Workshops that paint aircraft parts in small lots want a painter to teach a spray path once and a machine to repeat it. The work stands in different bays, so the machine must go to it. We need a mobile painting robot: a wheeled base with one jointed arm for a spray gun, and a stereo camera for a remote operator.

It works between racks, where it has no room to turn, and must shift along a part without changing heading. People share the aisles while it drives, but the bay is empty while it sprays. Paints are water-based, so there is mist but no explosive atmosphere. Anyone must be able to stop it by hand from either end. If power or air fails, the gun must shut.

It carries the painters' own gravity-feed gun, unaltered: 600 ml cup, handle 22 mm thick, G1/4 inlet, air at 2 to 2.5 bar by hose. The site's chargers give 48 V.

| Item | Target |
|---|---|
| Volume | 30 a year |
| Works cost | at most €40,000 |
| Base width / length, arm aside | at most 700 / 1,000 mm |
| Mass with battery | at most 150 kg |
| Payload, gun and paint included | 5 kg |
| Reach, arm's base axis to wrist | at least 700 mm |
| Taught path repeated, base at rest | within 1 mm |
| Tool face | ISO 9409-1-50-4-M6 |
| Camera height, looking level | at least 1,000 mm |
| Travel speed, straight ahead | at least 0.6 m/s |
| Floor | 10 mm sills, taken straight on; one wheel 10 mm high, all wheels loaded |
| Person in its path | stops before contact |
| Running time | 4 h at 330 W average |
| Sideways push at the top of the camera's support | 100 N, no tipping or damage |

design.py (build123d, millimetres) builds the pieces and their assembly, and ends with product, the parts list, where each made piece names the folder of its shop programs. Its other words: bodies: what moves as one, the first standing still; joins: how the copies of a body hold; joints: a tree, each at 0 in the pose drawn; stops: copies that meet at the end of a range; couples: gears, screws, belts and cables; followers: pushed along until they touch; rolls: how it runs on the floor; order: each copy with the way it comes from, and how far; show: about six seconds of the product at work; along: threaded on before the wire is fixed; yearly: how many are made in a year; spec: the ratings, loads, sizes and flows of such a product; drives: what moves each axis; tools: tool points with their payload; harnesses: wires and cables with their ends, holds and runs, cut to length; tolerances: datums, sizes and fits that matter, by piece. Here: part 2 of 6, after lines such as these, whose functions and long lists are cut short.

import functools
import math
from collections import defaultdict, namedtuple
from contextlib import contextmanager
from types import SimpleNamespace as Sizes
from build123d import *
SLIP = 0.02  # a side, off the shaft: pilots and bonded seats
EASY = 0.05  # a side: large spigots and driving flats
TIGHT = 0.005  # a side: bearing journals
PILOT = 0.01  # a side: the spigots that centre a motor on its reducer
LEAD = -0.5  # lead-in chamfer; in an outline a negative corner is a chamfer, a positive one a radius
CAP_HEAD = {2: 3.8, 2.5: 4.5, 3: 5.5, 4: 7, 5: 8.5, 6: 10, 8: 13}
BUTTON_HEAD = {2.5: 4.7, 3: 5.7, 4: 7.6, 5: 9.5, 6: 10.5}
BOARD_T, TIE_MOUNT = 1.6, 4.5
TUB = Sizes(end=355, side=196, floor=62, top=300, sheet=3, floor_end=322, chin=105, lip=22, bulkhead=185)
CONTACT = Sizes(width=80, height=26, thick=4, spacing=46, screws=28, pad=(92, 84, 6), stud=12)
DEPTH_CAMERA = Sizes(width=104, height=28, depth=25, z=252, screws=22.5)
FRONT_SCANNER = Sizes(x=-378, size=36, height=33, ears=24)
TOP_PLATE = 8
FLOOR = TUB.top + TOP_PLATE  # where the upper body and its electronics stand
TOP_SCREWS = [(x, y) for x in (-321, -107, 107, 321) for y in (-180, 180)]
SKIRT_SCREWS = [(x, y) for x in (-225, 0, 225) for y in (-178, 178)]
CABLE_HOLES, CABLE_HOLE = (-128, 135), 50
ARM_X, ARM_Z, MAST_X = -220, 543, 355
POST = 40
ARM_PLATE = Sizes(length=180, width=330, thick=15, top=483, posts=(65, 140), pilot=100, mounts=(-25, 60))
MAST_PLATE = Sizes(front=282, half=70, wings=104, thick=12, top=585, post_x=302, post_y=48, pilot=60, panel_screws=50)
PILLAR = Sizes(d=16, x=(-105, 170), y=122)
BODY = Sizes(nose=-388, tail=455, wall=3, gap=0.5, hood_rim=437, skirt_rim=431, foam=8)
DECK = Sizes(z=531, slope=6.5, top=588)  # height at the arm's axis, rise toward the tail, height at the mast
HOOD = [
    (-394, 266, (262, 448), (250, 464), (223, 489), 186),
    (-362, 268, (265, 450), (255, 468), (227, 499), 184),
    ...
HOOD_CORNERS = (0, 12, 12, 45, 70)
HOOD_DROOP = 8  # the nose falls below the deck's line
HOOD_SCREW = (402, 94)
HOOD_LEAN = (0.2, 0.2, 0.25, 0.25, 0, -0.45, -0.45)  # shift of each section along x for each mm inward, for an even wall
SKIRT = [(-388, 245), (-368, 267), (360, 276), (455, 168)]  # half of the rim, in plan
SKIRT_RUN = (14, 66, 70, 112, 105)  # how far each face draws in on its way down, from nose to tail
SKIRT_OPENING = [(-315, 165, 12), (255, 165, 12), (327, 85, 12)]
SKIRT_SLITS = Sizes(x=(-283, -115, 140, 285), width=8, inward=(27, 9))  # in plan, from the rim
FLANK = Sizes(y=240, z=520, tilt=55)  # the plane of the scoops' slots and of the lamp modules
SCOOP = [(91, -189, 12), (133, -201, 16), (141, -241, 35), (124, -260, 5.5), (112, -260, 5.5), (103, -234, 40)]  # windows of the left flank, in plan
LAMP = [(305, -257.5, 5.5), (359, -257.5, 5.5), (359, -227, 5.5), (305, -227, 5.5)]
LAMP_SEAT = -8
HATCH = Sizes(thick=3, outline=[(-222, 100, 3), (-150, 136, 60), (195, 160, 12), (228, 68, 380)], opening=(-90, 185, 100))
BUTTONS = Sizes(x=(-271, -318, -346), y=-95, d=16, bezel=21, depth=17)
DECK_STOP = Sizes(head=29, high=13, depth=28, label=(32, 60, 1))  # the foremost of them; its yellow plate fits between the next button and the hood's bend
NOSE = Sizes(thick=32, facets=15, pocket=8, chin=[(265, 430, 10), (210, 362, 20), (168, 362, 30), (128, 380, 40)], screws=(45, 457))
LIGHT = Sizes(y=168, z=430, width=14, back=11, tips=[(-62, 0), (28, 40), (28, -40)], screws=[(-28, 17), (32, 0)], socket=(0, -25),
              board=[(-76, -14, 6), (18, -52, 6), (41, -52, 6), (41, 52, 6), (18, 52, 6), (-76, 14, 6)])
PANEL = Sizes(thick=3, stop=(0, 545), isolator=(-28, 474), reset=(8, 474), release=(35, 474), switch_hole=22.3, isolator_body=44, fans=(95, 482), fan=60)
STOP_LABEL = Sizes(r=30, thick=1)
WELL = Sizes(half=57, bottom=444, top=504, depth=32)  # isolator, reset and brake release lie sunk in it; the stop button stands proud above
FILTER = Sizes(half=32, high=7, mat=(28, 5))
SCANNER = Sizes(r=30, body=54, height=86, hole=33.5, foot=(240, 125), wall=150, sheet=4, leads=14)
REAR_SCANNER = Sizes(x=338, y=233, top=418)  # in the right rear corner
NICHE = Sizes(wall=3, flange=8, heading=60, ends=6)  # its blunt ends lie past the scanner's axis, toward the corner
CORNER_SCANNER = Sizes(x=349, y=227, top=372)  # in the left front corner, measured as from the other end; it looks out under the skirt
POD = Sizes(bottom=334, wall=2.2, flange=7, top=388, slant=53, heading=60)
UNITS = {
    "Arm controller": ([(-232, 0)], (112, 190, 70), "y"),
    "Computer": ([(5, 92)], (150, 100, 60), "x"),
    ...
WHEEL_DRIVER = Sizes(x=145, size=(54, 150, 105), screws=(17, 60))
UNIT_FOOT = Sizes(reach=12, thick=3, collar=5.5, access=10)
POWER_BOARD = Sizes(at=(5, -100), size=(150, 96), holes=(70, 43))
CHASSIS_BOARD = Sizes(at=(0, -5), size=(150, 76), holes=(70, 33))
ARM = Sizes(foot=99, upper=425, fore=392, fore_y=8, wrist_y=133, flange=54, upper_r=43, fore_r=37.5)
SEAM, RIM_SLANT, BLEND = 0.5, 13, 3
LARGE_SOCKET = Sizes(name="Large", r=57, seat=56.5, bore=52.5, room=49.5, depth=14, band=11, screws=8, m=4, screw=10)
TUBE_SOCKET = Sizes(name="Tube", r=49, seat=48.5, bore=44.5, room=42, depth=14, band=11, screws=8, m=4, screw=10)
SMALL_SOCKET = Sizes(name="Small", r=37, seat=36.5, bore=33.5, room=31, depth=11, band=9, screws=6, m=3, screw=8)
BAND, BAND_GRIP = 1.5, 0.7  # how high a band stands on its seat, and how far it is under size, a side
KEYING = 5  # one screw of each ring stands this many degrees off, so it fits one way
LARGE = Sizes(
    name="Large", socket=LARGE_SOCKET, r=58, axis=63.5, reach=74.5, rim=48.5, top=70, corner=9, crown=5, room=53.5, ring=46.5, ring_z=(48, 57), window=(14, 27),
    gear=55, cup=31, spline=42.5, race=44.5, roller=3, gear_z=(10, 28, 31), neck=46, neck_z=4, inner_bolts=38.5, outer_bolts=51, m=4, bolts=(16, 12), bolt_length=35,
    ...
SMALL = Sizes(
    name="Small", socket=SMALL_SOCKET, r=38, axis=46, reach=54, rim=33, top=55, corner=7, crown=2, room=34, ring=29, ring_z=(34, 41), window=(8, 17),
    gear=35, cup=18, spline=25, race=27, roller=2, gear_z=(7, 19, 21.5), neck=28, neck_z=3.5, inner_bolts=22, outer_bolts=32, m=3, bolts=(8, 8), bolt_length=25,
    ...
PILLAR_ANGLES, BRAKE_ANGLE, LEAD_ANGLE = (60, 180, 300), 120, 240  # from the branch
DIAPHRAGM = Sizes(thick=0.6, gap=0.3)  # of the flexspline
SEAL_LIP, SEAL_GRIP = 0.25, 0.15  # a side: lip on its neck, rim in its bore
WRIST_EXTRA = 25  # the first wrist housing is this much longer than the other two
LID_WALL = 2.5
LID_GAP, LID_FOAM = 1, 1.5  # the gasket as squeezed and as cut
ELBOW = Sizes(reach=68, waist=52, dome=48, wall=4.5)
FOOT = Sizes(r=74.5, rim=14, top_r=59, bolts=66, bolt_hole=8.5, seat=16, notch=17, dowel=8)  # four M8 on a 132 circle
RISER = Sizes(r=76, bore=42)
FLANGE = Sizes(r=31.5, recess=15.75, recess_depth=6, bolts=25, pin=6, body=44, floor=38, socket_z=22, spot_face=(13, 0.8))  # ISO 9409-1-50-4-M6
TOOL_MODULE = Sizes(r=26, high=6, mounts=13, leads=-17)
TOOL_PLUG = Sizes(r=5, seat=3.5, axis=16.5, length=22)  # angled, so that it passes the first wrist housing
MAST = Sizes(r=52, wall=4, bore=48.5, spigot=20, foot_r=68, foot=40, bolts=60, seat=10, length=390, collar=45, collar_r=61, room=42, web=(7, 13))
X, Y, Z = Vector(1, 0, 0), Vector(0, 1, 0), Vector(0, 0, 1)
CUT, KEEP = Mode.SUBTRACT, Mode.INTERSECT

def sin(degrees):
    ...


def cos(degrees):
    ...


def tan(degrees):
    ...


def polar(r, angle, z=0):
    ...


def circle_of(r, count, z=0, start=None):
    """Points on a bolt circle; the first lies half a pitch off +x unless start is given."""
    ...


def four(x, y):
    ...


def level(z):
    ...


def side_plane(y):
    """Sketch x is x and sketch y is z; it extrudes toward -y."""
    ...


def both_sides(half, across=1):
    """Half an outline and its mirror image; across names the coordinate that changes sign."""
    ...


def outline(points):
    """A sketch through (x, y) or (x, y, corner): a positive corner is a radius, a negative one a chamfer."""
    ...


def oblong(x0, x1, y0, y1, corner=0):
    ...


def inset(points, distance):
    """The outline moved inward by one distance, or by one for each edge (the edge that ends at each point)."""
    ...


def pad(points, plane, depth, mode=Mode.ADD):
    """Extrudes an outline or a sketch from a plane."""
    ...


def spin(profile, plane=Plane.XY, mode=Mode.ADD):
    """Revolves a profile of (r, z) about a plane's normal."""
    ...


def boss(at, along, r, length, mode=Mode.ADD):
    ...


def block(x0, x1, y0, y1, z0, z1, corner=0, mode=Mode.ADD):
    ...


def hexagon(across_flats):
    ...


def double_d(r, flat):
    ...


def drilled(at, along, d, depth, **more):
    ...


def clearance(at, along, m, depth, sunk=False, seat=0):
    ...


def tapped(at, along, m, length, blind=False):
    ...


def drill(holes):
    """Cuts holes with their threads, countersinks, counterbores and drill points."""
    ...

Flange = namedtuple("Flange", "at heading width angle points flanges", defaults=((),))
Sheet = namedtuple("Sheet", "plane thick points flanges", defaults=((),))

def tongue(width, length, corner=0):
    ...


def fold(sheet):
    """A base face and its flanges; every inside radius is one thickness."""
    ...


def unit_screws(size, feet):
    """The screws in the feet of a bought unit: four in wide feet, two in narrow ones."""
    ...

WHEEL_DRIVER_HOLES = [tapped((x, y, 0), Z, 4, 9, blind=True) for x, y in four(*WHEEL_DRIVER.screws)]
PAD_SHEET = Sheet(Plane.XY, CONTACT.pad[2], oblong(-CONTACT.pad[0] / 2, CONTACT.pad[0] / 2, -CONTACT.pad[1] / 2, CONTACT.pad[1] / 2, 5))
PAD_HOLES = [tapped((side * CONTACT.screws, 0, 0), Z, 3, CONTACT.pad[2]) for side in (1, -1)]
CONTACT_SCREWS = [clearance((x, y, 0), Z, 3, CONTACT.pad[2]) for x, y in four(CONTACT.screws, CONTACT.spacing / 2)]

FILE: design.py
def make_contact_pad():
    with BuildPart() as insulator:
        fold(PAD_SHEET)
        with GridLocations(0, CONTACT.spacing, 1, 2):
            Hole(6)
        drill(PAD_HOLES + CONTACT_SCREWS)
    return insulator.part


CONTACT_SHEET = Sheet(Plane.XY, CONTACT.thick, oblong(-CONTACT.width / 2, CONTACT.width / 2, -CONTACT.height / 2, CONTACT.height / 2, 3))
CONTACT_HOLES = [tapped((x, 0, 0), Z, m, CONTACT.thick) for x, m in ((CONTACT.screws, 3), (-CONTACT.screws, 3), (0, 4))]


def make_docking_contact():
    with BuildPart() as contact:
        fold(CONTACT_SHEET)
        drill(CONTACT_HOLES)
    return contact.part


DEPTH_CAMERA_HOLES = [tapped((side * DEPTH_CAMERA.screws, 0, 0), Z, 3, 6, blind=True) for side in (1, -1)]


def make_depth_camera():
    with BuildPart() as camera:
        with BuildSketch():
            SlotOverall(DEPTH_CAMERA.width, DEPTH_CAMERA.height)
        extrude(amount=DEPTH_CAMERA.depth)
        with BuildSketch(level(DEPTH_CAMERA.depth)):
            SlotOverall(DEPTH_CAMERA.width - 6, DEPTH_CAMERA.height - 6)
        extrude(amount=-1, mode=CUT)
        for x, r in ((-34, 5), (-18, 5), (4, 7), (32, 5)):  # lenses and projector
            boss((x, 0, DEPTH_CAMERA.depth), -Z, r, 4, CUT)
        drill(DEPTH_CAMERA_HOLES)
    return camera.part


FRONT_SCANNER_SCREWS = [clearance((0, side * FRONT_SCANNER.ears, 4), -Z, 3, 4) for side in (1, -1)]


def make_front_scanner():
    half = FRONT_SCANNER.size / 2
    with BuildPart() as scanner:
        block(-half, half, -half, half, 0, 18, 6)
        block(-5, 5, -FRONT_SCANNER.ears - 5, FRONT_SCANNER.ears + 5, 0, 4, 4)
        spin([(0, 18), (half - 1, 18), (half - 1, FRONT_SCANNER.height, 2), (0, FRONT_SCANNER.height)])
        drill(FRONT_SCANNER_SCREWS)
    return scanner.part


def ribbed_box(size, feet, fins, bottom):
    x, y, height = size[0] / 2, size[1] / 2, size[2]
    with BuildPart() as box:
        block(-x, x, -y, y, bottom, height, 3)
        if fins:
            with BuildSketch(level(8)):
                with GridLocations(10, 2 * y, fins, 2) if feet == "x" else GridLocations(2 * x, 10, 2, fins):
                    Rectangle(6, 6)
            extrude(amount=height, mode=CUT)
    return box.part


def make_unit(size, feet, fins=0, slotted=False):
    """A bought box of electronics on a footed base, its sockets on top and its cooling ribs on the flanks; slotted: its front holes are open."""
    x, y = size[0] / 2, size[1] / 2
    more_x, more_y = (UNIT_FOOT.reach, 0) if feet == "x" else (0, UNIT_FOOT.reach)
    with BuildPart() as unit:
        block(-x - more_x, x + more_x, -y - more_y, y + more_y, 0, UNIT_FOOT.thick, 3)
        add(ribbed_box(size, feet, fins, UNIT_FOOT.thick))
        drill(unit_screws(size, feet))
        for hole in unit_screws(size, feet)[2:] * slotted:
            half = UNIT_FOOT.collar / 2 + 0.1
            block(-x - 10, hole.at.X + half, hole.at.Y - half, hole.at.Y + half, 0, UNIT_FOOT.thick, half, CUT)
    return unit.part


def make_wheel_driver():
    with BuildPart() as driver:
        add(ribbed_box(WHEEL_DRIVER.size, "y", 13, 0))
        drill(WHEEL_DRIVER_HOLES)
    return driver.part


# ================================================================ frame
ARM_POSTS = [(ARM_X + x, y) for x, y in four(*ARM_PLATE.posts)]
MAST_POSTS = [(MAST_PLATE.post_x, side * MAST_PLATE.post_y) for side in (1, -1)]
PILLARS = [(x, side * PILLAR.y) for x in PILLAR.x for side in (1, -1)]
ARM_POST_LENGTH = ARM_PLATE.top - ARM_PLATE.thick - FLOOR
MAST_POST_LENGTH = MAST_PLATE.top - MAST_PLATE.thick - FLOOR
SCANNER_FEET = [(end * SCANNER.foot[0] + side * 11, end * SCANNER.foot[1]) for end in (1, -1) for side in (1, -1)]


def board_feet(board):
    return [(board.at[0] + x, board.at[1] + y) for x, y in four(*board.holes)]


TOP_PLATE_SHEET = Sheet(level(-TOP_PLATE), TOP_PLATE, oblong(-TUB.end, TUB.end, -TUB.side, TUB.side, 4))
TOP_PLATE_SCREWS = [clearance((x, y, 0), -Z, 6, TOP_PLATE, sunk=True) for x, y in TOP_SCREWS]
POST_SCREWS = [clearance((x, y, -TOP_PLATE), Z, 8, TOP_PLATE) for x, y in ARM_POSTS + MAST_POSTS]
PILLAR_SCREWS = [clearance((x, y, -TOP_PLATE), Z, 6, TOP_PLATE) for x, y in PILLARS]
TOP_PLATE_HOLES = [
    *TOP_PLATE_SCREWS, *PILLAR_SCREWS,
    *[tapped((x, y, 0), -Z, 4, TOP_PLATE) for x, y in SKIRT_SCREWS + SCANNER_FEET],
    *[tapped((at[0] + hole.at.X, at[1] + hole.at.Y, 0), -Z, 4, TOP_PLATE) for places, size, feet in UNITS.values() for at in places for hole in unit_screws(size, feet)],
    *[tapped((x, y, 0), -Z, 3, TOP_PLATE) for x, y in board_feet(POWER_BOARD) + board_feet(CHASSIS_BOARD)],
]


def make_top_plate():
    with BuildPart() as plate:
        fold(TOP_PLATE_SHEET)
        with Locations(*[(x, 0) for x in CABLE_HOLES]):
            Hole(CABLE_HOLE / 2)
        drill(TOP_PLATE_HOLES + POST_SCREWS)
    return plate.part


def post_section():
    """Stock profile 40 x 40 with four 8 mm slots."""
    half = POST / 2
    quarter = [(half, 2 - half), (half, -4), (half - 4, -4), (half - 4, -10), (half - 7, -10), (8, -5), (8, 5), (half - 7, 10), (half - 4, 10), (half - 4, 4), (half, 4), (half, half - 2)]
    return [(round(x * cos(a) - y * sin(a)), round(x * sin(a) + y * cos(a))) for a in (0, 90, 180, 270) for x, y in quarter]


def post_holes(length):
    return [tapped((0, 0, 0), Z, 8, 21, blind=True), tapped((0, 0, length), -Z, 8, 21, blind=True)]


def make_post(length):
    with BuildPart() as post:
        pad(post_section(), Plane.XY, length)
        drill(post_holes(length))
    return post.part


def deck_z(x):
    return min(DECK.z + (x - ARM_X) * tan(DECK.slope), DECK.top)


def deck_plane(x, y=0):
    return Plane((x, y, deck_z(x)), x_dir=(cos(DECK.slope), 0, sin(DECK.slope)), z_dir=(-sin(DECK.slope), 0, cos(DECK.slope)))


def pillar_height(x):
    return deck_z(x) - BODY.wall - 0.1 - FLOOR


def pillar_holes(x):
    return [tapped((0, 0, 0), Z, 6, 14, blind=True), tapped((0, 0, pillar_height(x)), -deck_plane(x).z_dir, 5, 12, blind=True)]


def make_deck_pillar(x):
    with BuildPart() as pillar:
        boss((0, 0, 0), Z, PILLAR.d / 2, pillar_height(x) + 5)
        split(bisect_by=Plane((0, 0, pillar_height(x)), z_dir=deck_plane(x).z_dir), keep=Keep.BOTTOM)
        drill(pillar_holes(x))
    return pillar.part


NOSE_FEET = [(ARM_X - ARM_PLATE.length / 2 + 10, side * NOSE.screws[0]) for side in (1, -1)]
ARM_PLATE_OUTLINE = oblong(-ARM_PLATE.length / 2, ARM_PLATE.length / 2, -ARM_PLATE.width / 2, ARM_PLATE.width / 2, 8)
ARM_PLATE_SCREWS = [clearance((x, y, 0), -Z, 8, ARM_PLATE.thick, seat=8.5) for x, y in four(*ARM_PLATE.posts)]
# The arm controller's front feet slide under two collar screws; a long key reaches its rear screws from under the hatch.
CONTROLLER_SCREWS = unit_screws(*UNITS["Arm controller"][1:])
CONTROLLER_ACCESS = [hole.at + UNITS["Arm controller"][0][0] for hole in CONTROLLER_SCREWS[:2]]
ARM_PLATE_HOLES = [*[drilled((at.X - ARM_X, at.Y, 0), -Z, UNIT_FOOT.access, ARM_PLATE.thick) for at in CONTROLLER_ACCESS],
                   *ARM_PLATE_SCREWS, *[tapped(p, -Z, 8, ARM_PLATE.thick) for p in circle_of(FOOT.bolts, 4)],
                   *[tapped((x - ARM_X, y, 0), -Z, 4, 9, blind=True) for x, y in NOSE_FEET]]


def make_arm_plate():
    with BuildPart() as plate:
        pad(ARM_PLATE_OUTLINE, Plane.XY, -ARM_PLATE.thick)
        Hole(ARM_PLATE.pilot / 2)
        chamfer(plate.faces().sort_by(Axis.Z)[-1].edges(), -LEAD)
        drill(ARM_PLATE_HOLES)
    return plate.part


HOOD_SCREWS = [(HOOD_SCREW[0], side * HOOD_SCREW[1]) for side in (1, -1)]
MAST_PLATE_OUTLINE = both_sides([(x - MAST_X, y, 5) for x, y in (
    (BODY.tail, MAST_PLATE.half), (HOOD_SCREW[0] + 8, MAST_PLATE.wings), (HOOD_SCREW[0] - 8, MAST_PLATE.wings), (MAST_PLATE.front, MAST_PLATE.half))])
MAST_PLATE_SCREWS = [clearance((x - MAST_X, y, 0), -Z, 8, MAST_PLATE.thick, sunk=True) for x, y in MAST_POSTS]
MAST_PLATE_HOLES = [*MAST_PLATE_SCREWS, *[tapped(p, -Z, 6, MAST_PLATE.thick) for p in circle_of(MAST.bolts, 4, start=0)],
                    *[tapped((x - MAST_X, y, 0), -Z, 5, MAST_PLATE.thick) for x, y in HOOD_SCREWS],
                    *[tapped((BODY.tail - MAST_X, side * MAST_PLATE.panel_screws, -MAST_PLATE.thick / 2), -X, 5, 11, blind=True) for side in (1, -1)]]


def make_mast_plate():
    with BuildPart() as plate:
        pad(MAST_PLATE_OUTLINE, Plane.XY, -MAST_PLATE.thick)
        Hole(MAST_PLATE.pilot / 2)
        chamfer(plate.faces().sort_by(Axis.Z)[-1].edges(), -LEAD)
        drill(MAST_PLATE_HOLES)
    return plate.part


def board_screws(board):
    return [drilled((x, y, BOARD_T), -Z, 3.2, BOARD_T) for x, y in four(*board.holes)]


def make_square_board(board):
    with BuildPart() as laminate:
        with BuildSketch():
            RectangleRounded(*board.size, 3)
        extrude(amount=BOARD_T)
        drill(board_screws(board))
    return laminate.part


# ================================================================ body
def hood_section(row, bottom=BODY.hood_rim - 15):
    x, rim, under, over, shoulder, edge = row
    top = deck_z(x) - HOOD_DROOP * (x < BODY.nose)
    return [(*p, corner) for p, corner in zip([(rim, bottom), under, over, shoulder, (edge, top)], HOOD_CORNERS)]


def hood_section_at(x):
    a, b = next(pair for pair in zip(HOOD, HOOD[1:]) if x <= pair[1][0])
    share = (x - a[0]) / (b[0] - a[0])
    return [tuple(u + (v - u) * share for u, v in zip(p, q)) for p, q in zip(hood_section(a), hood_section(b))]


@functools.cache
def hood_body(depth):
    """The solid under the hood's skin, or under a surface that lies depth further in."""
    sections = [Plane.YZ.offset(row[0] + lean * depth) * outline(inset(both_sides(hood_section(row, BODY.hood_rim - 15 - 2 * depth), across=0), depth))
                for row, lean in zip(HOOD, HOOD_LEAN)]
    with BuildPart() as body:
        loft(sections, ruled=True)
    return body.part


FLANK_PLANE = Plane((0, -FLANK.y, FLANK.z), x_dir=X, z_dir=(0, -sin(FLANK.tilt), cos(FLANK.tilt)))
FLANK_DEPTH = 60
HOOD_FIXINGS = [drilled((x, y, DECK.top), -Z, 7, BODY.wall) for x, y in HOOD_SCREWS]
HOOD_HOLES = [
    *HOOD_FIXINGS,
    *[drilled(deck_plane(x, y).origin, -deck_plane(x).z_dir, 7, BODY.wall) for x, y in PILLARS],
    *[drilled(deck_plane(x, BUTTONS.y).origin, -deck_plane(x).z_dir, BUTTONS.d + 0.2, BODY.wall) for x in BUTTONS.x],
    *[drilled(deck_plane(at.X, at.Y).origin, -deck_plane(at.X).z_dir, UNIT_FOOT.access, BODY.wall) for at in CONTROLLER_ACCESS],
]
HOOD_ROUNDS = [(ARM_X, RISER.r + 2), (MAST_X, MAST.foot_r + 1.5)]
HATCH_OPENING = oblong(*HATCH.opening[:2], -HATCH.opening[2], HATCH.opening[2], 20)


def make_hood():
    with BuildPart() as hood:
        add(hood_body(0))
        add(hood_body(BODY.wall), mode=CUT)
        block(BODY.nose + BODY.gap, BODY.tail - BODY.gap, -300, 300, BODY.hood_rim, DECK.top + 10, mode=KEEP)
        for window in (SCOOP, LAMP):
            left = pad(window, level(DECK.top), BODY.hood_rim - DECK.top, CUT)
            mirror(left, Plane.XZ, mode=CUT)
        for x, r in HOOD_ROUNDS:
            boss((x, 0, DECK.top + 1), -Z, r, 100, CUT)
        pad(HATCH_OPENING, level(DECK.top), -100, CUT)
        drill(HOOD_HOLES)
    return hood.part


def window_insert(window, proud):
    """Fills a window of the hood, with a flange that is bonded behind it."""
    for grow, depth in ((3.5, BODY.wall + 0.05), (-0.4, -proud)):
        with BuildPart() as layer:
            pad(inset(window, -grow), level(DECK.top), BODY.hood_rim + 28 - DECK.top)
            add(hood_body(depth), mode=KEEP)
        add(layer.part)
    add(hood_body(BODY.wall + 2.5), mode=CUT)


def make_scoop(right):
    with BuildPart() as scoop:
        window_insert(SCOOP, -1)
        for x0, x1, s in ((106, 128, 38), (112, 130, 26), (118, 132, 14), (120, 132, 2)):  # air slots
            pad(oblong(x0, x1, s - 3, s + 3, 2), FLANK_PLANE.offset(FLANK_DEPTH / 2), -FLANK_DEPTH, CUT)
        if right:
            mirror(about=Plane.XZ, mode=Mode.REPLACE)
    return scoop.part


LAMP_PLANE = Plane(FLANK_PLANE.location * Pos((LAMP[0][0] + LAMP[2][0]) / 2, 0, LAMP_SEAT))


def make_tail_lens(right):
    with BuildPart() as lens:
        window_insert(LAMP, 1.5)
        with BuildPart():  # seat of the lamp module
            pad(oblong(-16, 16, -16, 16, 3), LAMP_PLANE, FLANK_DEPTH / 2)
            pad(oblong(-13, 13, -13, 13, 2), LAMP_PLANE, FLANK_DEPTH / 2, CUT)
            add(hood_body(BODY.wall), mode=KEEP)
        if right:
            mirror(about=Plane.XZ, mode=Mode.REPLACE)
    return lens.part


def make_tail_lamp():
    with BuildPart() as lamp:
        block(-16, 16, -16, 16, -6, 0, 3)
        for x, y in four(7, 7):
            block(x - 2.5, x + 2.5, y - 2.5, y + 2.5, 0, 1.6)
    return lamp.part


def skirt_plan(z, depth=0):
    height = BODY.skirt_rim - FLOOR
    runs = [*SKIRT_RUN, *SKIRT_RUN[-2:0:-1]]
    return inset(both_sides(SKIRT), [run * (BODY.skirt_rim - z) / height + depth * math.hypot(1, run / height) for run in runs])


@functools.cache
def skirt_body(depth):
    """The solid inside the skirt's skin, or inside a surface that lies depth further in."""
    bottom, top = FLOOR + depth, BODY.skirt_rim + 8 + depth
    low, high = skirt_plan(bottom, depth), skirt_plan(top, depth)
    with BuildPart() as body:
        block(BODY.nose - 50, BODY.tail + 50, -320, 320, bottom, top)
        for a, b, c in zip(low, low[1:] + low[:1], high):
            a, b, c = Vector(*a[:2], bottom), Vector(*b[:2], bottom), Vector(*c[:2], top)
            split(bisect_by=Plane(a, z_dir=(b - a).cross(c - a)), keep=Keep.TOP)
        fillet([edge for edge in body.edges() if edge.center().Z < top - 1], 12 - depth)
    return body.part


SKIRT_FIXINGS = [drilled((x, y, FLOOR + BODY.wall), -Z, 5.5, BODY.wall) for x, y in SKIRT_SCREWS]
SKIRT_LIGHT_HOLES = [drilled((BODY.nose, -LIGHT.y, LIGHT.z + LIGHT.socket[1]), X, 25, 9)]
SCANNER_SPOTS = [(REAR_SCANNER.x, REAR_SCANNER.y), (-CORNER_SCANNER.x, -CORNER_SCANNER.y)]


def slit_ends(x):
    (x0, y0), (x1, y1) = SKIRT[1:3]
    return [y0 + (y1 - y0) * (x - x0) / (x1 - x0) - inward for inward in SKIRT_SLITS.inward]


def make_skirt():
    with BuildPart() as skirt:
        add(skirt_body(0))
        add(skirt_body(BODY.wall), mode=CUT)
        split(bisect_by=level(BODY.skirt_rim), keep=Keep.BOTTOM)
        pad(both_sides(SKIRT_OPENING), level(FLOOR - 1), BODY.wall + 2, CUT)
        with BuildSketch(level(FLOOR)):
            with Locations(*[(x, side * sum(slit_ends(x)) / 2) for x in SKIRT_SLITS.x for side in (1, -1)]):
                SlotCenterToCenter(SKIRT_SLITS.inward[0] - SKIRT_SLITS.inward[1], SKIRT_SLITS.width, rotation=90)
            with Locations(*SCANNER_SPOTS):
                Circle(SCANNER.hole)
        extrude(amount=BODY.skirt_rim - FLOOR, mode=CUT)
        drill(SKIRT_FIXINGS + SKIRT_LIGHT_HOLES)
    return skirt.part


def make_scanner_niche():
    """Lines the skirt's opening round the rear scanner, so that no finger reaches inside."""
    (x, y), r, top, wall = SCANNER_SPOTS[0], SCANNER.hole, REAR_SCANNER.top - 2, NICHE.wall
    axis = Plane((x, y, 0))
    with BuildPart() as niche:
        spin(oblong(r, r + NICHE.flange, FLOOR, top), axis)
        add(skirt_body(BODY.wall + wall), mode=CUT)  # leaves the flange that is bonded to the skirt
        spin(oblong(r, r + wall, FLOOR, top), axis)
        add(skirt_body(BODY.wall + 0.05), mode=KEEP)
        split(bisect_by=Plane((x, y, 0), z_dir=polar(1, NICHE.heading)).offset(NICHE.ends), keep=Keep.BOTTOM)
        pad(oblong(x - 10, x + 10, top - 20, top + 5, 3), side_plane(y), 2 * r, CUT)  # for the scanner's leads
    return niche.part


def make_scanner_pod():
    """Covers the body of the front corner scanner, and is bonded behind the skirt's opening."""
    (x, y), r, top = SCANNER_SPOTS[1], SCANNER.hole - 0.1, BODY.skirt_rim - 1
    axis = Plane((x, y, 0))
    with BuildPart() as pod:
        spin([(0, POD.bottom), (r, POD.bottom, 1.5), (r, top), (0, top)], axis)
        split(bisect_by=Plane((x, y, POD.top), z_dir=polar(sin(POD.slant), POD.heading, cos(POD.slant))), keep=Keep.BOTTOM)
        with BuildPart():  # flange
            boss((x, y, POD.bottom), Z, r + POD.flange, top - POD.bottom)
            add(skirt_body(BODY.wall + 0.05), mode=KEEP)
            add(skirt_body(BODY.wall + POD.wall), mode=CUT)
        boss((x, y, POD.bottom), Z, r - POD.wall, top, CUT)
    return pod.part


SEAM_STRIP_SHEET = Sheet(Plane.XY, BODY.foam, [(BODY.nose + BODY.gap, SKIRT[0][1] - 6), (BODY.nose + BODY.gap, SKIRT[1][1] - 1.5),
                                               *[p[:2] for p in inset(both_sides(SKIRT), 0.5)[1:4] + inset(both_sides(SKIRT), 10.5)[3:0:-1]]])


def make_seam_strip():
    with BuildPart() as strip:
        fold(SEAM_STRIP_SHEET)
    return strip.part


def along_deck(x):
    return (x - ARM_X) / cos(DECK.slope)


HATCH_SHEET = Sheet(Plane.XY, HATCH.thick, both_sides([(along_deck(x), y, corner) for x, y, corner in HATCH.outline]))
HATCH_SCREWS = [clearance((along_deck(x) - BODY.wall * sin(DECK.slope), y, HATCH.thick), -Z, 5, HATCH.thick) for x, y in PILLARS]


def make_deck_hatch():
    with BuildPart() as hatch:
        fold(HATCH_SHEET)
        Hole(RISER.r + 2)
        drill(HATCH_SCREWS)
    return hatch.part


# The nose is drawn lying on its back: x across, y up, z forward.
NOSE_PLANE = Plane((BODY.nose, 0, 0), x_dir=-Y, z_dir=-X)
NOSE_OUTLINE = both_sides(NOSE.chin[::-1] + hood_section_at(BODY.nose)[1:], across=0)
LIGHT_FRAMES = [Pos(side * LIGHT.y, LIGHT.z) * Rot(0, 0, 90 - 90 * side) for side in (1, -1)]
NOSE_HOLES = [*[tapped((side * NOSE.screws[0], NOSE.screws[1], 0), Z, 4, 10.5, blind=True) for side in (1, -1)],
              *[drilled((frame * Pos(x, y, NOSE.pocket)).position, Z, 1.7, 5.5, blind=True) for frame in LIGHT_FRAMES for x, y in LIGHT.screws]]


def light_shape(play=0):
    with BuildSketch() as sketch:
        for x, y in LIGHT.tips:
            SlotCenterPoint((x / 2, y / 2), (x, y), LIGHT.width - 2 * play)
        fillet(sketch.vertices().sort_by_distance((0, 0, 0))[:3], 4 + play)
    return sketch.sketch


def cut_facets():
    """Brow, chin and two cheeks fall away from the crease between the lights."""
    for angle in (0, 90, 180, 270):
        split(bisect_by=Plane((LIGHT.y * cos(angle), LIGHT.z, NOSE.thick), z_dir=polar(sin(NOSE.facets), angle, cos(NOSE.facets))), keep=Keep.BOTTOM)


def make_nose():
    with BuildPart() as nose:
        pad(NOSE_OUTLINE, Plane.XY, NOSE.thick)
        cut_facets()
        for frame in LIGHT_FRAMES:
            pad(inset(LIGHT.board, -1), Plane(frame), NOSE.pocket, CUT)
            pad(light_shape(), Plane(frame), NOSE.thick, CUT)
        drill(NOSE_HOLES)
    return nose.part


def make_light_guide():
    with BuildPart() as guide:
        pad(light_shape(0.2), Plane(LIGHT_FRAMES[0]).offset(LIGHT.back), NOSE.thick - LIGHT.back)
        cut_facets()
    return guide.part


LIGHT_BOARD_SCREWS = [drilled((x, y, 0), Z, 2.5, BOARD_T) for x, y in LIGHT.screws]


def make_light_board():
    with BuildPart() as laminate:
        pad(LIGHT.board, Plane.XY, BOARD_T)
        drill(LIGHT_BOARD_SCREWS)
    return laminate.part


BRACKET = 3  # sheet of the nose bracket
DECK_RIB = Sizes(front=HOOD[1][0], back=NOSE_FEET[0][0] + 8, y=70)


def deck_rib(side):
    """Folded up from the nose bracket: it carries the front of the hood beside the stop button."""
    middle, length = (DECK_RIB.front + DECK_RIB.back) / 2, DECK_RIB.back - DECK_RIB.front
    ends = sorted((side * (x - middle), FLOOR + pillar_height(x) - ARM_PLATE.top - 2 * BRACKET, 3) for x in (DECK_RIB.front, DECK_RIB.back))
    return Flange((middle, side * DECK_RIB.y), 90 * side, length, 90, [(-length / 2, 0), (length / 2, 0), *reversed(ends)])


NOSE_BRACKET_SHEET = Sheet(level(ARM_PLATE.top), BRACKET,
                           both_sides([(BODY.nose + 2 * BRACKET, 60), (DECK_RIB.front, DECK_RIB.y), (DECK_RIB.back, DECK_RIB.y), (DECK_RIB.back, 35, 3), (NOSE_FEET[0][0] - 2, 20, 3)]),
                           [deck_rib(1), deck_rib(-1), Flange((BODY.nose + 2 * BRACKET, 0), 180, 120, -90, tongue(120, 33, 3))])
NOSE_SCREWS = [clearance((BODY.nose + BRACKET, side * NOSE.screws[0], NOSE.screws[1]), -X, 4, BRACKET) for side in (1, -1)]
NOSE_BRACKET_SCREWS = [clearance((x, y, ARM_PLATE.top + BRACKET), -Z, 4, BRACKET) for x, y in NOSE_FEET]


def make_nose_bracket():
    with BuildPart() as bracket:
        fold(NOSE_BRACKET_SHEET)
        drill(NOSE_SCREWS + NOSE_BRACKET_SCREWS)
    return bracket.part


def scanner_bracket_sheet(scanner):
    (x, y), t = SCANNER.foot, SCANNER.sheet
    rise, out, on = scanner.top - FLOOR - 3 * t, scanner.x - x, scanner.y - SCANNER.wall - 2 * t
    arm = Flange((0, rise), 90, 44, -90, [(-22, 0), (22, 0), (22, 14, 5), (out - 12, 20, 12), (out + 24, on - 14, 8), (out + 24, on + 10, 8),
                                          (out - 22, on + 10, 6), (out - 30, on - 8, 8), (-22, 40, 12)])
    upright = Flange((x, SCANNER.wall - t), 90, 44, 90, tongue(44, rise), [arm])
    return Sheet(level(FLOOR), t, [(x - 22, y - 12, 3), (x + 22, y - 12, 3), (x + 22, SCANNER.wall - t), (x - 22, SCANNER.wall - t)], [upright])


SCANNER_HOLES = [tapped((side * 16, 0, 0), -Z, 4, 9, blind=True) for side in (1, -1)]
SCANNER_BRACKET_SCREWS = [clearance((x, y, FLOOR + SCANNER.sheet), -Z, 4, SCANNER.sheet) for x, y in SCANNER_FEET[:2]]


def scanner_screws(scanner):
    return [clearance(hole.at + (scanner.x, scanner.y, scanner.top + SCANNER.sheet), -Z, 4, SCANNER.sheet) for hole in SCANNER_HOLES]


def make_scanner_bracket(scanner):
    with BuildPart() as bracket:
        fold(scanner_bracket_sheet(scanner))
        drill(scanner_screws(scanner) + SCANNER_BRACKET_SCREWS)
    return bracket.part


def make_safety_scanner():
    r, body, height = SCANNER.r, SCANNER.body, SCANNER.height
    with BuildPart() as scanner:
        spin([(0, 0), (r, 0, 2), (r, -body, 2), (r - 3, -body), (r - 7, 5 - height), (r - 5, 5 - height), (r - 5, -height, 2), (0, -height)])
        drill(SCANNER_HOLES)
    return scanner.part


PANEL_PLANE = Plane.YZ.offset(BODY.tail)
PANEL_SHEET = Sheet(Plane.XY, PANEL.thick, both_sides([(hood_section_at(BODY.tail)[0][0], BODY.skirt_rim + 0.5, 3), *hood_section_at(BODY.tail)[1:]], across=0))
PANEL_SCREWS = [clearance((side * MAST_PLATE.panel_screws, MAST_PLATE.top - MAST_PLATE.thick / 2, PANEL.thick), -Z, 5, PANEL.thick) for side in (1, -1)]
FAN_SPOTS = [(side * PANEL.fans[0], PANEL.fans[1]) for side in (1, -1)]
FAN_HOLES = [tapped((x, y, 0), -Z, 4, 15) for x, y in four(25, 25)]  # one diagonal holds the fan, the other its filter's cover
FAN_SCREWS = [clearance(hole.at + (x, y, PANEL.thick), -Z, 4, PANEL.thick) for x, y in FAN_SPOTS for hole in FAN_HOLES]
FILTER_SCREWS = [clearance(hole.at + Z * FILTER.high, -Z, 4, FILTER.high) for hole in FAN_HOLES[1::2]]


def make_rear_panel():
    with BuildPart() as panel:
        fold(PANEL_SHEET)
        with BuildSketch():
            with Locations(*FAN_SPOTS):
                with GridLocations(0, 9, 1, 5):
                    SlotOverall(44, 5)
        extrude(amount=PANEL.thick, mode=CUT)
        block(-WELL.half, WELL.half, WELL.bottom, WELL.top, 0, PANEL.thick, 3, CUT)
        drill([*PANEL_SCREWS, *FAN_SCREWS, drilled((*PANEL.stop, 0), Z, PANEL.switch_hole, PANEL.thick)])
    return panel.part


WELL_FLOOR = PANEL.thick - WELL.depth


def well_sheet():
    t = PANEL.thick
    wide, high, wall = WELL.half - t, (WELL.top - WELL.bottom) / 2 - t, WELL.depth - 2 * t
    flanges = [Flange((0, side * high), 90 * side, 2 * wide, 90, tongue(2 * wide, wall)) for side in (1, -1)]
    cheek = both_sides([(high, 0), (high, 0.5), (high + 2 * t, 0.5 + 2 * t), (high + 2 * t, wall)], across=0)
    flanges += [Flange((side * wide, 0), 90 - 90 * side, 2 * high, 90, cheek) for side in (1, -1)]
    return Sheet(Plane((0, (WELL.top + WELL.bottom) / 2, -WELL.depth)), t, oblong(-wide, wide, -high, high), flanges)


def make_switch_well():
    with BuildPart() as well:
        fold(well_sheet())
        drill([drilled((*at, WELL_FLOOR), -Z, d, PANEL.thick) for at, d in ((PANEL.isolator, PANEL.switch_hole), (PANEL.reset, BUTTONS.d + 0.2), (PANEL.release, BUTTONS.d + 0.2))])
    return well.part


def make_filter_cover():
    with BuildPart() as cover:
        block(-FILTER.half, FILTER.half, -FILTER.half, FILTER.half, 0, FILTER.high, 5)
        boss((0, 0, 0), Z, *FILTER.mat, CUT)
        with BuildSketch():
            with GridLocations(0, 9, 1, 6):
                Rectangle(2 * FILTER.half, 7.5)
            Circle(FILTER.mat[0] - 2, mode=KEEP)
        extrude(amount=FILTER.high, mode=CUT)
        for hole in FAN_HOLES[::2]:  # room for the heads of the fan's screws
            boss(hole.at, Z, BUTTON_HEAD[4] / 2 + 0.5, 3, CUT)
        drill(FILTER_SCREWS)
    return cover.part


def make_filter_mat():
    with BuildPart() as mat:
        boss((0, 0, 0), Z, *FILTER.mat)
    return mat.part


def make_fan():
    half = PANEL.fan / 2
    with BuildPart() as fan:
        block(-half, half, -half, half, -15, 0, 4)
        spin(oblong(13, half - 2, -15, 0), mode=CUT)
        with BuildSketch(level(-12)):
            with PolarLocations(20.5, 7):
                Rectangle(18, 4, rotation=20)
        extrude(amount=9)
        drill(FAN_HOLES)
    return fan.part


def make_stop_button():
    with BuildPart() as button:
        spin([(0, -45), (10, -45), (10, -14), (11, -14), (11, 0), (15, 0), (15, 8), (9, 8), (9, 16), (20, 16), (20, 28, 7), (0, 28)])
    return button.part


def make_stop_label():
    with BuildPart() as label:
        spin(oblong(PANEL.switch_hole / 2, STOP_LABEL.r, 0, STOP_LABEL.thick))
    return label.part


def make_deck_stop():
    r, head, high = BUTTONS.d / 2, DECK_STOP.head / 2, DECK_STOP.high
    with BuildPart() as button:
        spin([(0, -DECK_STOP.depth), (r - 0.6, -DECK_STOP.depth), (r - 0.6, -BUTTONS.depth), (r, -BUTTONS.depth), (r, DECK_STOP.label[2]), (BUTTONS.bezel / 2, DECK_STOP.label[2]), (BUTTONS.bezel / 2, 3, -1),
              (7, 3), (7, high - 6), (head, high - 6), (head, high, 4), (0, high)])
    return button.part


def make_deck_stop_label():
    long, wide, thick = DECK_STOP.label
    with BuildPart() as label:
        block(-long / 2, long / 2, -wide / 2, wide / 2, 0, thick, 4)
        boss((0, 0, 0), Z, BUTTONS.d / 2 + 0.1, thick, CUT)
    return label.part


def make_isolator():
    half = PANEL.isolator_body / 2
    with BuildPart() as switch:
        block(-half, half, -half, half, -45, -PANEL.thick, 4)
        boss((0, 0, -PANEL.thick), Z, 11, PANEL.thick + 8)
        block(-3, 3, -10, 10, 8, 24, 2.5)  # key
    return switch.part


def make_deck_button():
    with BuildPart() as button:
        spin([(0, -BUTTONS.depth), (BUTTONS.d / 2, -BUTTONS.depth, LEAD), (BUTTONS.d / 2, 0), (BUTTONS.bezel / 2, 0), (BUTTONS.bezel / 2, 3, -1), (7, 3), (7, 6, 1.5), (0, 6)])
    return button.part


def make_panel_nut(d):
    with BuildPart() as nut:
        pad(hexagon(1.2 * d), Plane.XY, 3)
        Hole(d / 2)
    return nut.part


# ================================================================ arm: sockets and spigots
def ring_angles(socket):
    return [(k + 0.5) * 360 / socket.screws + KEYING * (k == 0) for k in range(socket.screws)]


def radial(mouth, r, angle, back):
    """A point at radius r, back behind a mouth, and the way inward from it. A mouth's normal points out of its socket."""
    way = mouth.x_dir * cos(angle) + mouth.y_dir * sin(angle)
    return mouth.origin - mouth.z_dir * back + way * r, -way


def socket_holes(socket, mouth):
    return [clearance(*radial(mouth, socket.seat, a, socket.band / 2), socket.m, socket.seat - socket.bore, sunk=True) for a in ring_angles(socket)]


def spigot_holes(socket, mouth, wall=None):
    return [tapped(*radial(mouth, socket.bore - EASY, a, socket.band / 2), socket.m, wall or socket.screw - 2, blind=not wall) for a in ring_angles(socket)]


def machine_socket(socket, mouth):
    spin([(0, 1), (socket.bore - LEAD + 1, 1), (socket.bore, LEAD), (socket.bore, -socket.depth), (0, -socket.depth)], mouth, CUT)
    spin(oblong(socket.seat, socket.r + 3, -socket.band, 1), mouth, CUT)
    drill(socket_holes(socket, mouth))


def make_band(socket):
    with BuildPart() as band:
        spin(oblong(socket.seat - BAND_GRIP, socket.seat + BAND, -socket.band, 0))
    return band.part


# ================================================================ arm: housings, lids and links
Housing = namedtuple("Housing", "joint socket axis reach male", defaults=(False,))
SHOULDER_HOUSING = Housing(LARGE, LARGE_SOCKET, LARGE.axis, LARGE.reach)

ARM_HOUSING = Housing(LARGE, TUBE_SOCKET, LARGE.axis, LARGE.reach)
FOREARM_HOUSING = Housing(SMALL, SMALL_SOCKET, SMALL.axis + WRIST_EXTRA, SMALL.reach, male=True)
WRIST_HOUSING = Housing(SMALL, SMALL_SOCKET, SMALL.axis, SMALL.reach)
SPIGOT_ROOM = 27.5  # bore of the forearm housing's spigot


def branch_mouth(housing):
    if housing.male:
        return Plane((housing.reach - housing.socket.depth, 0, housing.axis), x_dir=Z, z_dir=-X)
    return Plane((housing.reach, 0, housing.axis), x_dir=Z, z_dir=X)


def slanted(z, angle):
    """A plane through the axis at z that rises toward the branch."""
    return Plane((0, 0, z), x_dir=(cos(angle), 0, sin(angle)), z_dir=(-sin(angle), 0, cos(angle)))


def blend_branch(builder):
    fillet([edge for edge in builder.edges() if edge.geom_type == GeomType.BSPLINE], BLEND)


def housing_skin(housing, stock=0):
    """Barrel and branch as cast, before the rim is cut; stock lengthens the branch."""
    joint = housing.joint
    with BuildPart() as skin:
        with Locations((0, 0, -20)):
            Cylinder(joint.r, housing.axis + joint.top + 40, rotation=(0, 0, 180), align=(Align.CENTER, Align.CENTER, Align.MIN))
        boss((0, 0, housing.axis), X, housing.socket.r, housing.reach + stock)
        blend_branch(skin)
    return skin.part


def housing_room(housing, stock=0, prints=1):
    """The cored room: gear bore, bolting ring, motor room, and the window to the branch.."""
    joint, step = housing.joint, housing.joint.seat_z - stock
    with BuildPart() as room:
        boss((0, 0, housing.axis), X, SPIGOT_ROOM if housing.male else housing.socket.room, housing.reach + prints)
        boss((0, 0, 0), Z, joint.r, 3 * joint.axis, CUT)
        boss((0, 0, housing.axis + joint.window[0]), X, joint.window[1], joint.r + 1)
        top = housing.axis + joint.top + prints
        spin([(0, -prints), (joint.gear - stock, -prints), (joint.gear - stock, step, stock), (joint.ring, step), (joint.ring, joint.ring_z[0]),
              (joint.room, joint.ring_z[1]), (joint.room, top), (0, top)], Plane.XY.rotated((0, 0, 180)))
    return room.part


def housing_bolts(joint):
    return [tapped(p, Z, joint.m, 2 * joint.m + 1.5, blind=True) for p in circle_of(joint.outer_bolts, joint.bolts[1], joint.seat_z)]


def branch_holes(housing):
    mouth, socket = branch_mouth(housing), housing.socket
    return spigot_holes(socket, mouth, socket.bore - SPIGOT_ROOM) if housing.male else socket_holes(socket, mouth)


def make_housing(housing):
    joint, socket, mouth = housing.joint, housing.socket, branch_mouth(housing)
    with BuildPart() as casting:
        add(housing_skin(housing))
        split(bisect_by=level(SEAM), keep=Keep.TOP)
        split(bisect_by=slanted(housing.axis + joint.rim, RIM_SLANT), keep=Keep.BOTTOM)
        add(housing_room(housing), mode=CUT)
        spin([(0, 0), (joint.gear - LEAD + SEAM, 0), (joint.gear - 1, SEAM - LEAD + 1), (0, SEAM - LEAD + 1)], mode=CUT)
        if housing.male:
            r, end = socket.bore - EASY, -socket.depth
            spin([(r, 0), (socket.r + 1, 0), (socket.r + 1, end - 1), (r + LEAD - 1, end - 1), (r, end - LEAD)], mouth, CUT)
            drill(branch_holes(housing))
        else:
            machine_socket(socket, mouth)
        drill(housing_bolts(joint))
    return casting.part


def board_z(joint):
    return joint.shield_z + joint.pillar_lengths[0]


def lid_seat(joint):
    """Where the lid's bosses stand on the pillars, from the branch's axis."""
    return board_z(joint) + BOARD_T + joint.pillar_lengths[1] - joint.axis


def lid_screws(joint):
    return [clearance(polar(joint.pillars, a, lid_seat(joint) + 3), -Z, joint.pillar_m, 3) for a in PILLAR_ANGLES]


def lid_dome(joint, depth):
    with BuildPart() as dome:
        boss((0, 0, -depth), Z, joint.r - depth, 2 * joint.top)
        split(bisect_by=slanted(joint.top, joint.crown).offset(-depth), keep=Keep.BOTTOM)
        fillet(dome.faces().sort_by(Axis.Z)[-1].edges(), joint.corner - depth)
    return dome.part


def make_lid(joint):
    rim = slanted(joint.rim, RIM_SLANT)
    with BuildPart() as lid:
        for angle in PILLAR_ANGLES:  # bosses, and tabs that centre the lid in the housing
            boss(polar(joint.pillars, angle, lid_seat(joint)), Z, joint.pillar_m + 2, 30)
            foot = joint.rim + joint.room * cos(angle) * tan(RIM_SLANT)
            tab = [(joint.room - 2.4, foot - 4), (joint.room - 0.6, foot - 4, LEAD), (joint.room - 0.6, foot + 2.5), (joint.r, foot + 2.5), (joint.r, foot + 40), (joint.room - 2.4, foot + 40)]
            pad(tab, Plane.XZ.rotated((0, 0, angle)).offset(-2), 4)
        add(lid_dome(joint, LID_WALL / 2), mode=KEEP)
        with BuildPart():
            add(lid_dome(joint, 0))
            add(lid_dome(joint, LID_WALL), mode=CUT)
            split(bisect_by=rim.offset(LID_GAP), keep=Keep.TOP)
        for hole in lid_screws(joint):
            boss(hole.at, Z, CAP_HEAD[joint.pillar_m] / 2 + 0.4, 30, CUT)
        drill(lid_screws(joint))
    return lid.part


def make_lid_gasket(joint):
    with BuildPart() as gasket:
        with BuildSketch():
            for r, mode in ((joint.r - 0.3, Mode.ADD), (joint.room, CUT)):
                SlotOverall(2 * r / cos(RIM_SLANT), 2 * r, mode=mode)
        extrude(amount=LID_FOAM)
    return gasket.part


ELBOW_AXIS = LARGE.reach - ARM.fore_y
ELBOW_MOUTH = Plane((0, 0, 0), x_dir=X, z_dir=-Z)
ELBOW_BRANCH = Plane((ELBOW.reach, 0, ELBOW_AXIS), x_dir=Z, z_dir=X)


def elbow_barrel(mouth_r, depth, start):
    waist, top = ELBOW.waist - depth, ELBOW_AXIS + ELBOW.dome - depth
    spin([(0, start), (mouth_r, start), (mouth_r, 20), (waist, top, 40 - depth), (0, top)], Plane.XY.rotated((0, 0, 180)))


def elbow_skin(stock=0):
    with BuildPart() as skin:
        elbow_barrel(LARGE_SOCKET.r, 0, -stock)
        boss((0, 0, ELBOW_AXIS), X, TUBE_SOCKET.r, ELBOW.reach + stock)
        with Locations((0, 0, ELBOW_AXIS)):
            Sphere(TUBE_SOCKET.r, rotation=(0, 90, 0))
    return skin.part


def elbow_room(prints=1):
    with BuildPart() as room:
        elbow_barrel(LARGE_SOCKET.room, ELBOW.wall, -prints)
        boss((0, 0, ELBOW_AXIS), X, TUBE_SOCKET.room, ELBOW.reach + prints)
    return room.part


def make_elbow():
    with BuildPart() as elbow:
        add(elbow_skin())
        add(elbow_room(), mode=CUT)
        machine_socket(LARGE_SOCKET, ELBOW_MOUTH)
        machine_socket(TUBE_SOCKET, ELBOW_BRANCH)
    return elbow.part


UPPER_TUBE = ARM.upper - 2 * LARGE.reach
FORE_TUBE = ARM.fore - ELBOW.reach - (SMALL.reach - SMALL_SOCKET.depth)
UPPER_BORE, FORE_BORE = 39, 33
TUBE_START = Plane.XY
UPPER_TUBE_END = Plane((0, 0, UPPER_TUBE), x_dir=X, z_dir=-Z)
FORE_TUBE_END = level(FORE_TUBE)


def flared_end(bore, r):
    """The spigot and flare at a link tube's start."""
    spigot, flare, end = TUBE_SOCKET.bore - EASY, TUBE_SOCKET.seat + BAND, 0.5 - TUBE_SOCKET.depth
    return [(bore, end), (spigot, end, LEAD), (spigot, 0), (flare, 0), (flare, 3), (r, 3 + 2 * (flare - r), 30)]


UPPER_TUBE_PROFILE = flared_end(UPPER_BORE, ARM.upper_r) + [(p[0], UPPER_TUBE - p[1], *p[2:]) for p in reversed(flared_end(UPPER_BORE, ARM.upper_r))]
UPPER_TUBE_HOLES = [hole for mouth in (TUBE_START, UPPER_TUBE_END) for hole in spigot_holes(TUBE_SOCKET, mouth, TUBE_SOCKET.bore - UPPER_BORE)]


def make_upper_arm_tube():
    with BuildPart() as tube:
        spin(UPPER_TUBE_PROFILE)
        drill(UPPER_TUBE_HOLES)
    return tube.part


def turned_socket(socket, z, outside, inside, way=1, extra=0):
    """The profile of a socket whose mouth lies at z and opens along way, from the outer radius round to the inner."""
    band, floor = z - way * socket.band, z - way * (socket.depth + extra)
    return [(outside, band), (socket.seat, band), (socket.seat, z), (socket.bore, z, LEAD), (socket.bore, floor), (inside, floor)]


FORE_TUBE_PROFILE = flared_end(FORE_BORE, ARM.fore_r) + turned_socket(SMALL_SOCKET, FORE_TUBE, ARM.fore_r, FORE_BORE, extra=1)
FORE_TUBE_HOLES = spigot_holes(TUBE_SOCKET, TUBE_START, TUBE_SOCKET.bore - FORE_BORE) + socket_holes(SMALL_SOCKET, FORE_TUBE_END)


def make_forearm_tube():
    with BuildPart() as tube:
        spin(FORE_TUBE_PROFILE, Plane.XY.rotated((0, 0, 45)))
        drill(FORE_TUBE_HOLES)
    return tube.part


FOOT_MOUTH = level(ARM.foot)
FOOT_PROFILE = [(57, 0), (FOOT.r, 0, LEAD), (FOOT.r, FOOT.rim, 40), (FOOT.top_r, ARM.foot - LARGE_SOCKET.band - 2),
                *turned_socket(LARGE_SOCKET, ARM.foot, FOOT.top_r - 2, LARGE_SOCKET.room), (LARGE_SOCKET.room, 75), (54, 12)]
FOOT_BOLTS = [drilled(p, -Z, FOOT.bolt_hole, FOOT.seat) for p in circle_of(FOOT.bolts, 4, FOOT.seat)]
DOWEL_SPOTS = [polar(FOOT.bolts, 0), polar(FOOT.bolts, 170)]
FOOT_DOWELS = [drilled(p, Z, FOOT.dowel + 0.1, 11, blind=True) for p in DOWEL_SPOTS]


def make_arm_foot():
    with BuildPart() as foot:
        spin(FOOT_PROFILE)
        with BuildSketch(level(FOOT.seat)):
            with PolarLocations(FOOT.bolts + 10, 4, start_angle=45):
                SlotCenterToCenter(20, FOOT.notch)
        extrude(amount=ARM.foot, mode=CUT)
        drill(FOOT_BOLTS + FOOT_DOWELS + socket_holes(LARGE_SOCKET, FOOT_MOUTH))
    return foot.part


RISER_HEIGHT = ARM_Z - ARM_PLATE.top
RISER_PILOT = ARM_PLATE.pilot / 2 - 0.08
RISER_PROFILE = [(RISER.bore, -RISER_HEIGHT - 6, -2), (RISER_PILOT, -RISER_HEIGHT - 6, LEAD), (RISER_PILOT, -RISER_HEIGHT), (RISER.r, -RISER_HEIGHT, LEAD),
                 (RISER.r, 0, LEAD), (56, 0, LEAD), (56, 12 - RISER_HEIGHT), (RISER.bore, 4 - RISER_HEIGHT)]
RISER_HOLES = [*[clearance(p, -Z, 8, RISER_HEIGHT) for p in circle_of(FOOT.bolts, 4)], *[drilled(p, -Z, FOOT.dowel, 13, blind=True, reamed=True) for p in DOWEL_SPOTS]]


def make_arm_riser():
    with BuildPart() as riser:
        spin(RISER_PROFILE)
        drill(RISER_HOLES)
    return riser.part


FLANGE_MOUTH = Plane((0, 0, 0), x_dir=X, z_dir=-Z)
FLANGE_PROFILE = [*turned_socket(SMALL_SOCKET, 0, ARM.fore_r, SMALL_SOCKET.room, way=-1), (SMALL_SOCKET.room, FLANGE.floor), (0, FLANGE.floor),
                  (0, ARM.flange - FLANGE.recess_depth), (FLANGE.recess, ARM.flange - FLANGE.recess_depth), (FLANGE.recess, ARM.flange, LEAD),
                  (FLANGE.r, ARM.flange, LEAD), (FLANGE.r, FLANGE.body + 3.5), (ARM.fore_r, FLANGE.body)]
TOOL_SOCKET = Plane((ARM.fore_r - FLANGE.spot_face[1], 0, FLANGE.socket_z), x_dir=Z, z_dir=X)
TOOL_SOCKET_HOLE = drilled(TOOL_SOCKET.origin, -X, 7, TOOL_SOCKET.origin.X - SMALL_SOCKET.room, thread=(8, TOOL_SOCKET.origin.X - SMALL_SOCKET.room), fine=1)  # M8 x 1, IEC 61076-2-104
FLANGE_HOLES = [*[tapped(p, -Z, 6, 10, blind=True) for p in circle_of(FLANGE.bolts, 4, ARM.flange)],
                drilled((FLANGE.bolts, 0, ARM.flange), -Z, FLANGE.pin, 7, blind=True, reamed=True),
                TOOL_SOCKET_HOLE, *socket_holes(SMALL_SOCKET, FLANGE_MOUTH)]


def make_tool_flange():
    with BuildPart() as flange:
        spin(FLANGE_PROFILE)
        boss(TOOL_SOCKET.origin, X, FLANGE.spot_face[0] / 2, FLANGE.spot_face[1] + 1, CUT)
        drill(FLANGE_HOLES)
    return flange.part


def make_tool_socket():
    with BuildPart() as socket:
        spin([(0, -7), (4, -7, LEAD), (4, 9, LEAD), (0, 9)])
        pad(hexagon(10), Plane.XY, 3)
    return socket.part


def make_tool_plug():
    """On the socket's axis z; its cable leaves along x, toward the tool."""
    p = TOOL_PLUG
    with BuildPart() as plug:
        spin([(4, p.seat), (p.r, p.seat, -0.3), (p.r, p.axis + p.r, 3), (0, p.axis + p.r), (0, 9), (4, 9)])
        spin([(0, 0), (p.r - 0.5, 0), (p.r - 0.5, p.length - 9), (3, p.length), (0, p.length)], Plane((0, 0, p.axis), z_dir=X))
    return plug.part


def make_tool_module():
    with BuildPart() as module:
        spin([(0, 0), (TOOL_MODULE.r, 0, LEAD), (TOOL_MODULE.r, TOOL_MODULE.high, 1), (0, TOOL_MODULE.high)])
    return module.part


# ================================================================ arm: inside a joint
def output_flange_profile(joint):
    spigot, face, seat, (_, recess, depth) = joint.socket.bore - EASY, -joint.socket.depth, centre_tube_ends(joint)[0], joint.inner_seal
    return [(joint.tube[0], face, 2), (spigot, face, LEAD), (spigot, 0, -0.3), (joint.neck, 0), (joint.neck, joint.neck_z, LEAD), (joint.spline, joint.neck_z, LEAD),
            (joint.spline, 0), (recess, 0, LEAD), (recess, -depth), (joint.tube[1], -depth, -0.3), (joint.tube[1], seat), (joint.tube[0], seat)]


def output_bolts(joint):
    return [clearance(p, Z, joint.m, joint.socket.depth, seat=joint.m + 0.5) for p in circle_of(joint.inner_bolts, joint.bolts[0], -joint.socket.depth)]


def make_output_flange(joint):
    with BuildPart() as flange:
        spin(output_flange_profile(joint))
        drill(output_bolts(joint) + spigot_holes(joint.socket, Plane.XY))
    return flange.part


def centre_tube_ends(joint):
    return 3 - joint.socket.depth, board_z(joint) + 6.5


def centre_tube_seat(joint):
    """Radius and end of the length that is pressed into the output flange."""
    return joint.tube[1] + 3 * TIGHT, 1 - joint.inner_seal[2]


def make_centre_tube(joint):
    """Pressed into the output flange; past that seat it is ground to f7, for the bush of the rotor shaft and the output encoder."""
    (start, end), (seat, step), r = centre_tube_ends(joint), centre_tube_seat(joint), joint.journal / 2
    with BuildPart() as tube:
        spin([(joint.tube[0], start), (seat, start, -0.3), (seat, step), (r, step), (r, end, -0.3), (joint.tube[0], end)])
    return tube.part


def make_tube_bush(joint):
    """ISO 3547, its bore as fitted in an H7 seat."""
    with BuildPart() as bush:
        spin(oblong(joint.tube[1] + PILOT, joint.bush[0] + 3 * TIGHT, shaft_end(joint) - joint.bush[1], shaft_end(joint), -0.3))
    return bush.part


def make_inner_seal(joint):
    """Keeps the reducer's grease out of the rotor shaft's bore, and so off the brake and the encoders."""
    shaft, bore, width = joint.inner_seal
    lip, rim = shaft - SEAL_LIP, bore + SEAL_GRIP
    with BuildPart() as seal:
        spin([(lip, -0.5), (lip, -2), (shaft + 0.5, -2), (shaft + 0.5, -width), (rim, -width, LEAD), (rim, 0), (bore - 1, 0), (bore - 1, 1 - width), (shaft + 1.3, 1 - width), (shaft + 1.3, -0.5)])
    return seal.part


def make_seal(joint):
    """No stock seal is this narrow: a seal maker turns it to size."""
    lip, rim = joint.neck - SEAL_LIP, joint.gear + SEAL_GRIP
    with BuildPart() as seal:
        spin([(lip, SEAM), (rim, SEAM), (rim, joint.neck_z, LEAD), (joint.gear - 1.5, joint.neck_z), (joint.gear - 1.5, SEAM + 1.2),
              (joint.neck + 1.5, SEAM + 1.2), (joint.neck + 1.5, joint.neck_z - 0.6), (lip, joint.neck_z - 0.6)])
    return seal.part


def reducer_bolts(joint, z0, z1):
    return [clearance(p, Z, joint.m, z1 - z0) for p in circle_of(joint.outer_bolts, joint.bolts[1], z0)]


def make_circular_spline(joint):
    with BuildPart() as spline:
        spin(oblong(joint.cup + 0.1, joint.spline - SLIP, 0, joint.gear_z[0], LEAD))
        drill([clearance(p, Z, joint.m, joint.gear_z[0]) for p in circle_of(joint.inner_bolts, joint.bolts[0])])
    return spline.part


def diaphragm_z(joint):
    front = joint.gear_z[1] + DIAPHRAGM.gap
    return front, front + DIAPHRAGM.thick


def make_flexspline(joint):
    (_, flange, back), (near, far), pilot, inside = joint.gear_z, diaphragm_z(joint), joint.race + 1, joint.cup - DIAPHRAGM.thick
    with BuildPart() as spline:
        spin([(inside, 1), (joint.cup, 1), (joint.cup, near), (pilot, near), (pilot, flange), (joint.gear - SLIP, flange), (joint.gear - SLIP, back), (pilot, back), (pilot, far), (inside, far)])
        drill(reducer_bolts(joint, flange, back))
    return spline.part


def raceway(joint, r):
    front, back, _ = joint.gear_z
    middle = (front + back) / 2
    return [(r, front), (r, middle - joint.roller), (r + joint.roller, middle), (r, middle + joint.roller), (r, back)]


def inner_ring_holes(joint):
    return [tapped(p, Z, joint.m, joint.gear_z[1] - joint.gear_z[0]) for p in circle_of(joint.inner_bolts, joint.bolts[0], joint.gear_z[0])]


def make_crossed_roller_inner(joint):
    with BuildPart() as ring:
        spin([*raceway(joint, joint.race), (joint.cup + 1, joint.gear_z[1]), (joint.cup + 1, joint.gear_z[0])])
        drill(inner_ring_holes(joint))
    return ring.part


def make_crossed_roller_outer(joint):
    with BuildPart() as ring:
        spin([*raceway(joint, joint.race + 0.06), (joint.gear - SLIP, joint.gear_z[1]), (joint.gear - SLIP, joint.gear_z[0])])
        drill(reducer_bolts(joint, *joint.gear_z[:2]))
    return ring.part


def make_wave_generator(joint):
    r, width = joint.cup - 0.66, joint.gear_z[0] - 1
    with BuildPart() as cam:
        spin([(0, 1), (r, 1), (r, width), (joint.shaft + 4, width), (joint.shaft + 4, joint.cam_z), (0, joint.cam_z)])
        pad(double_d(joint.shaft, joint.flat + EASY), Plane.XY, joint.cam_z, CUT)
    return cam.part


def bearing_seats(joint):
    """Where the front and the rear bearing of the rotor shaft begin."""
    return joint.gear_z[2] + 2, joint.case_z - joint.spigot
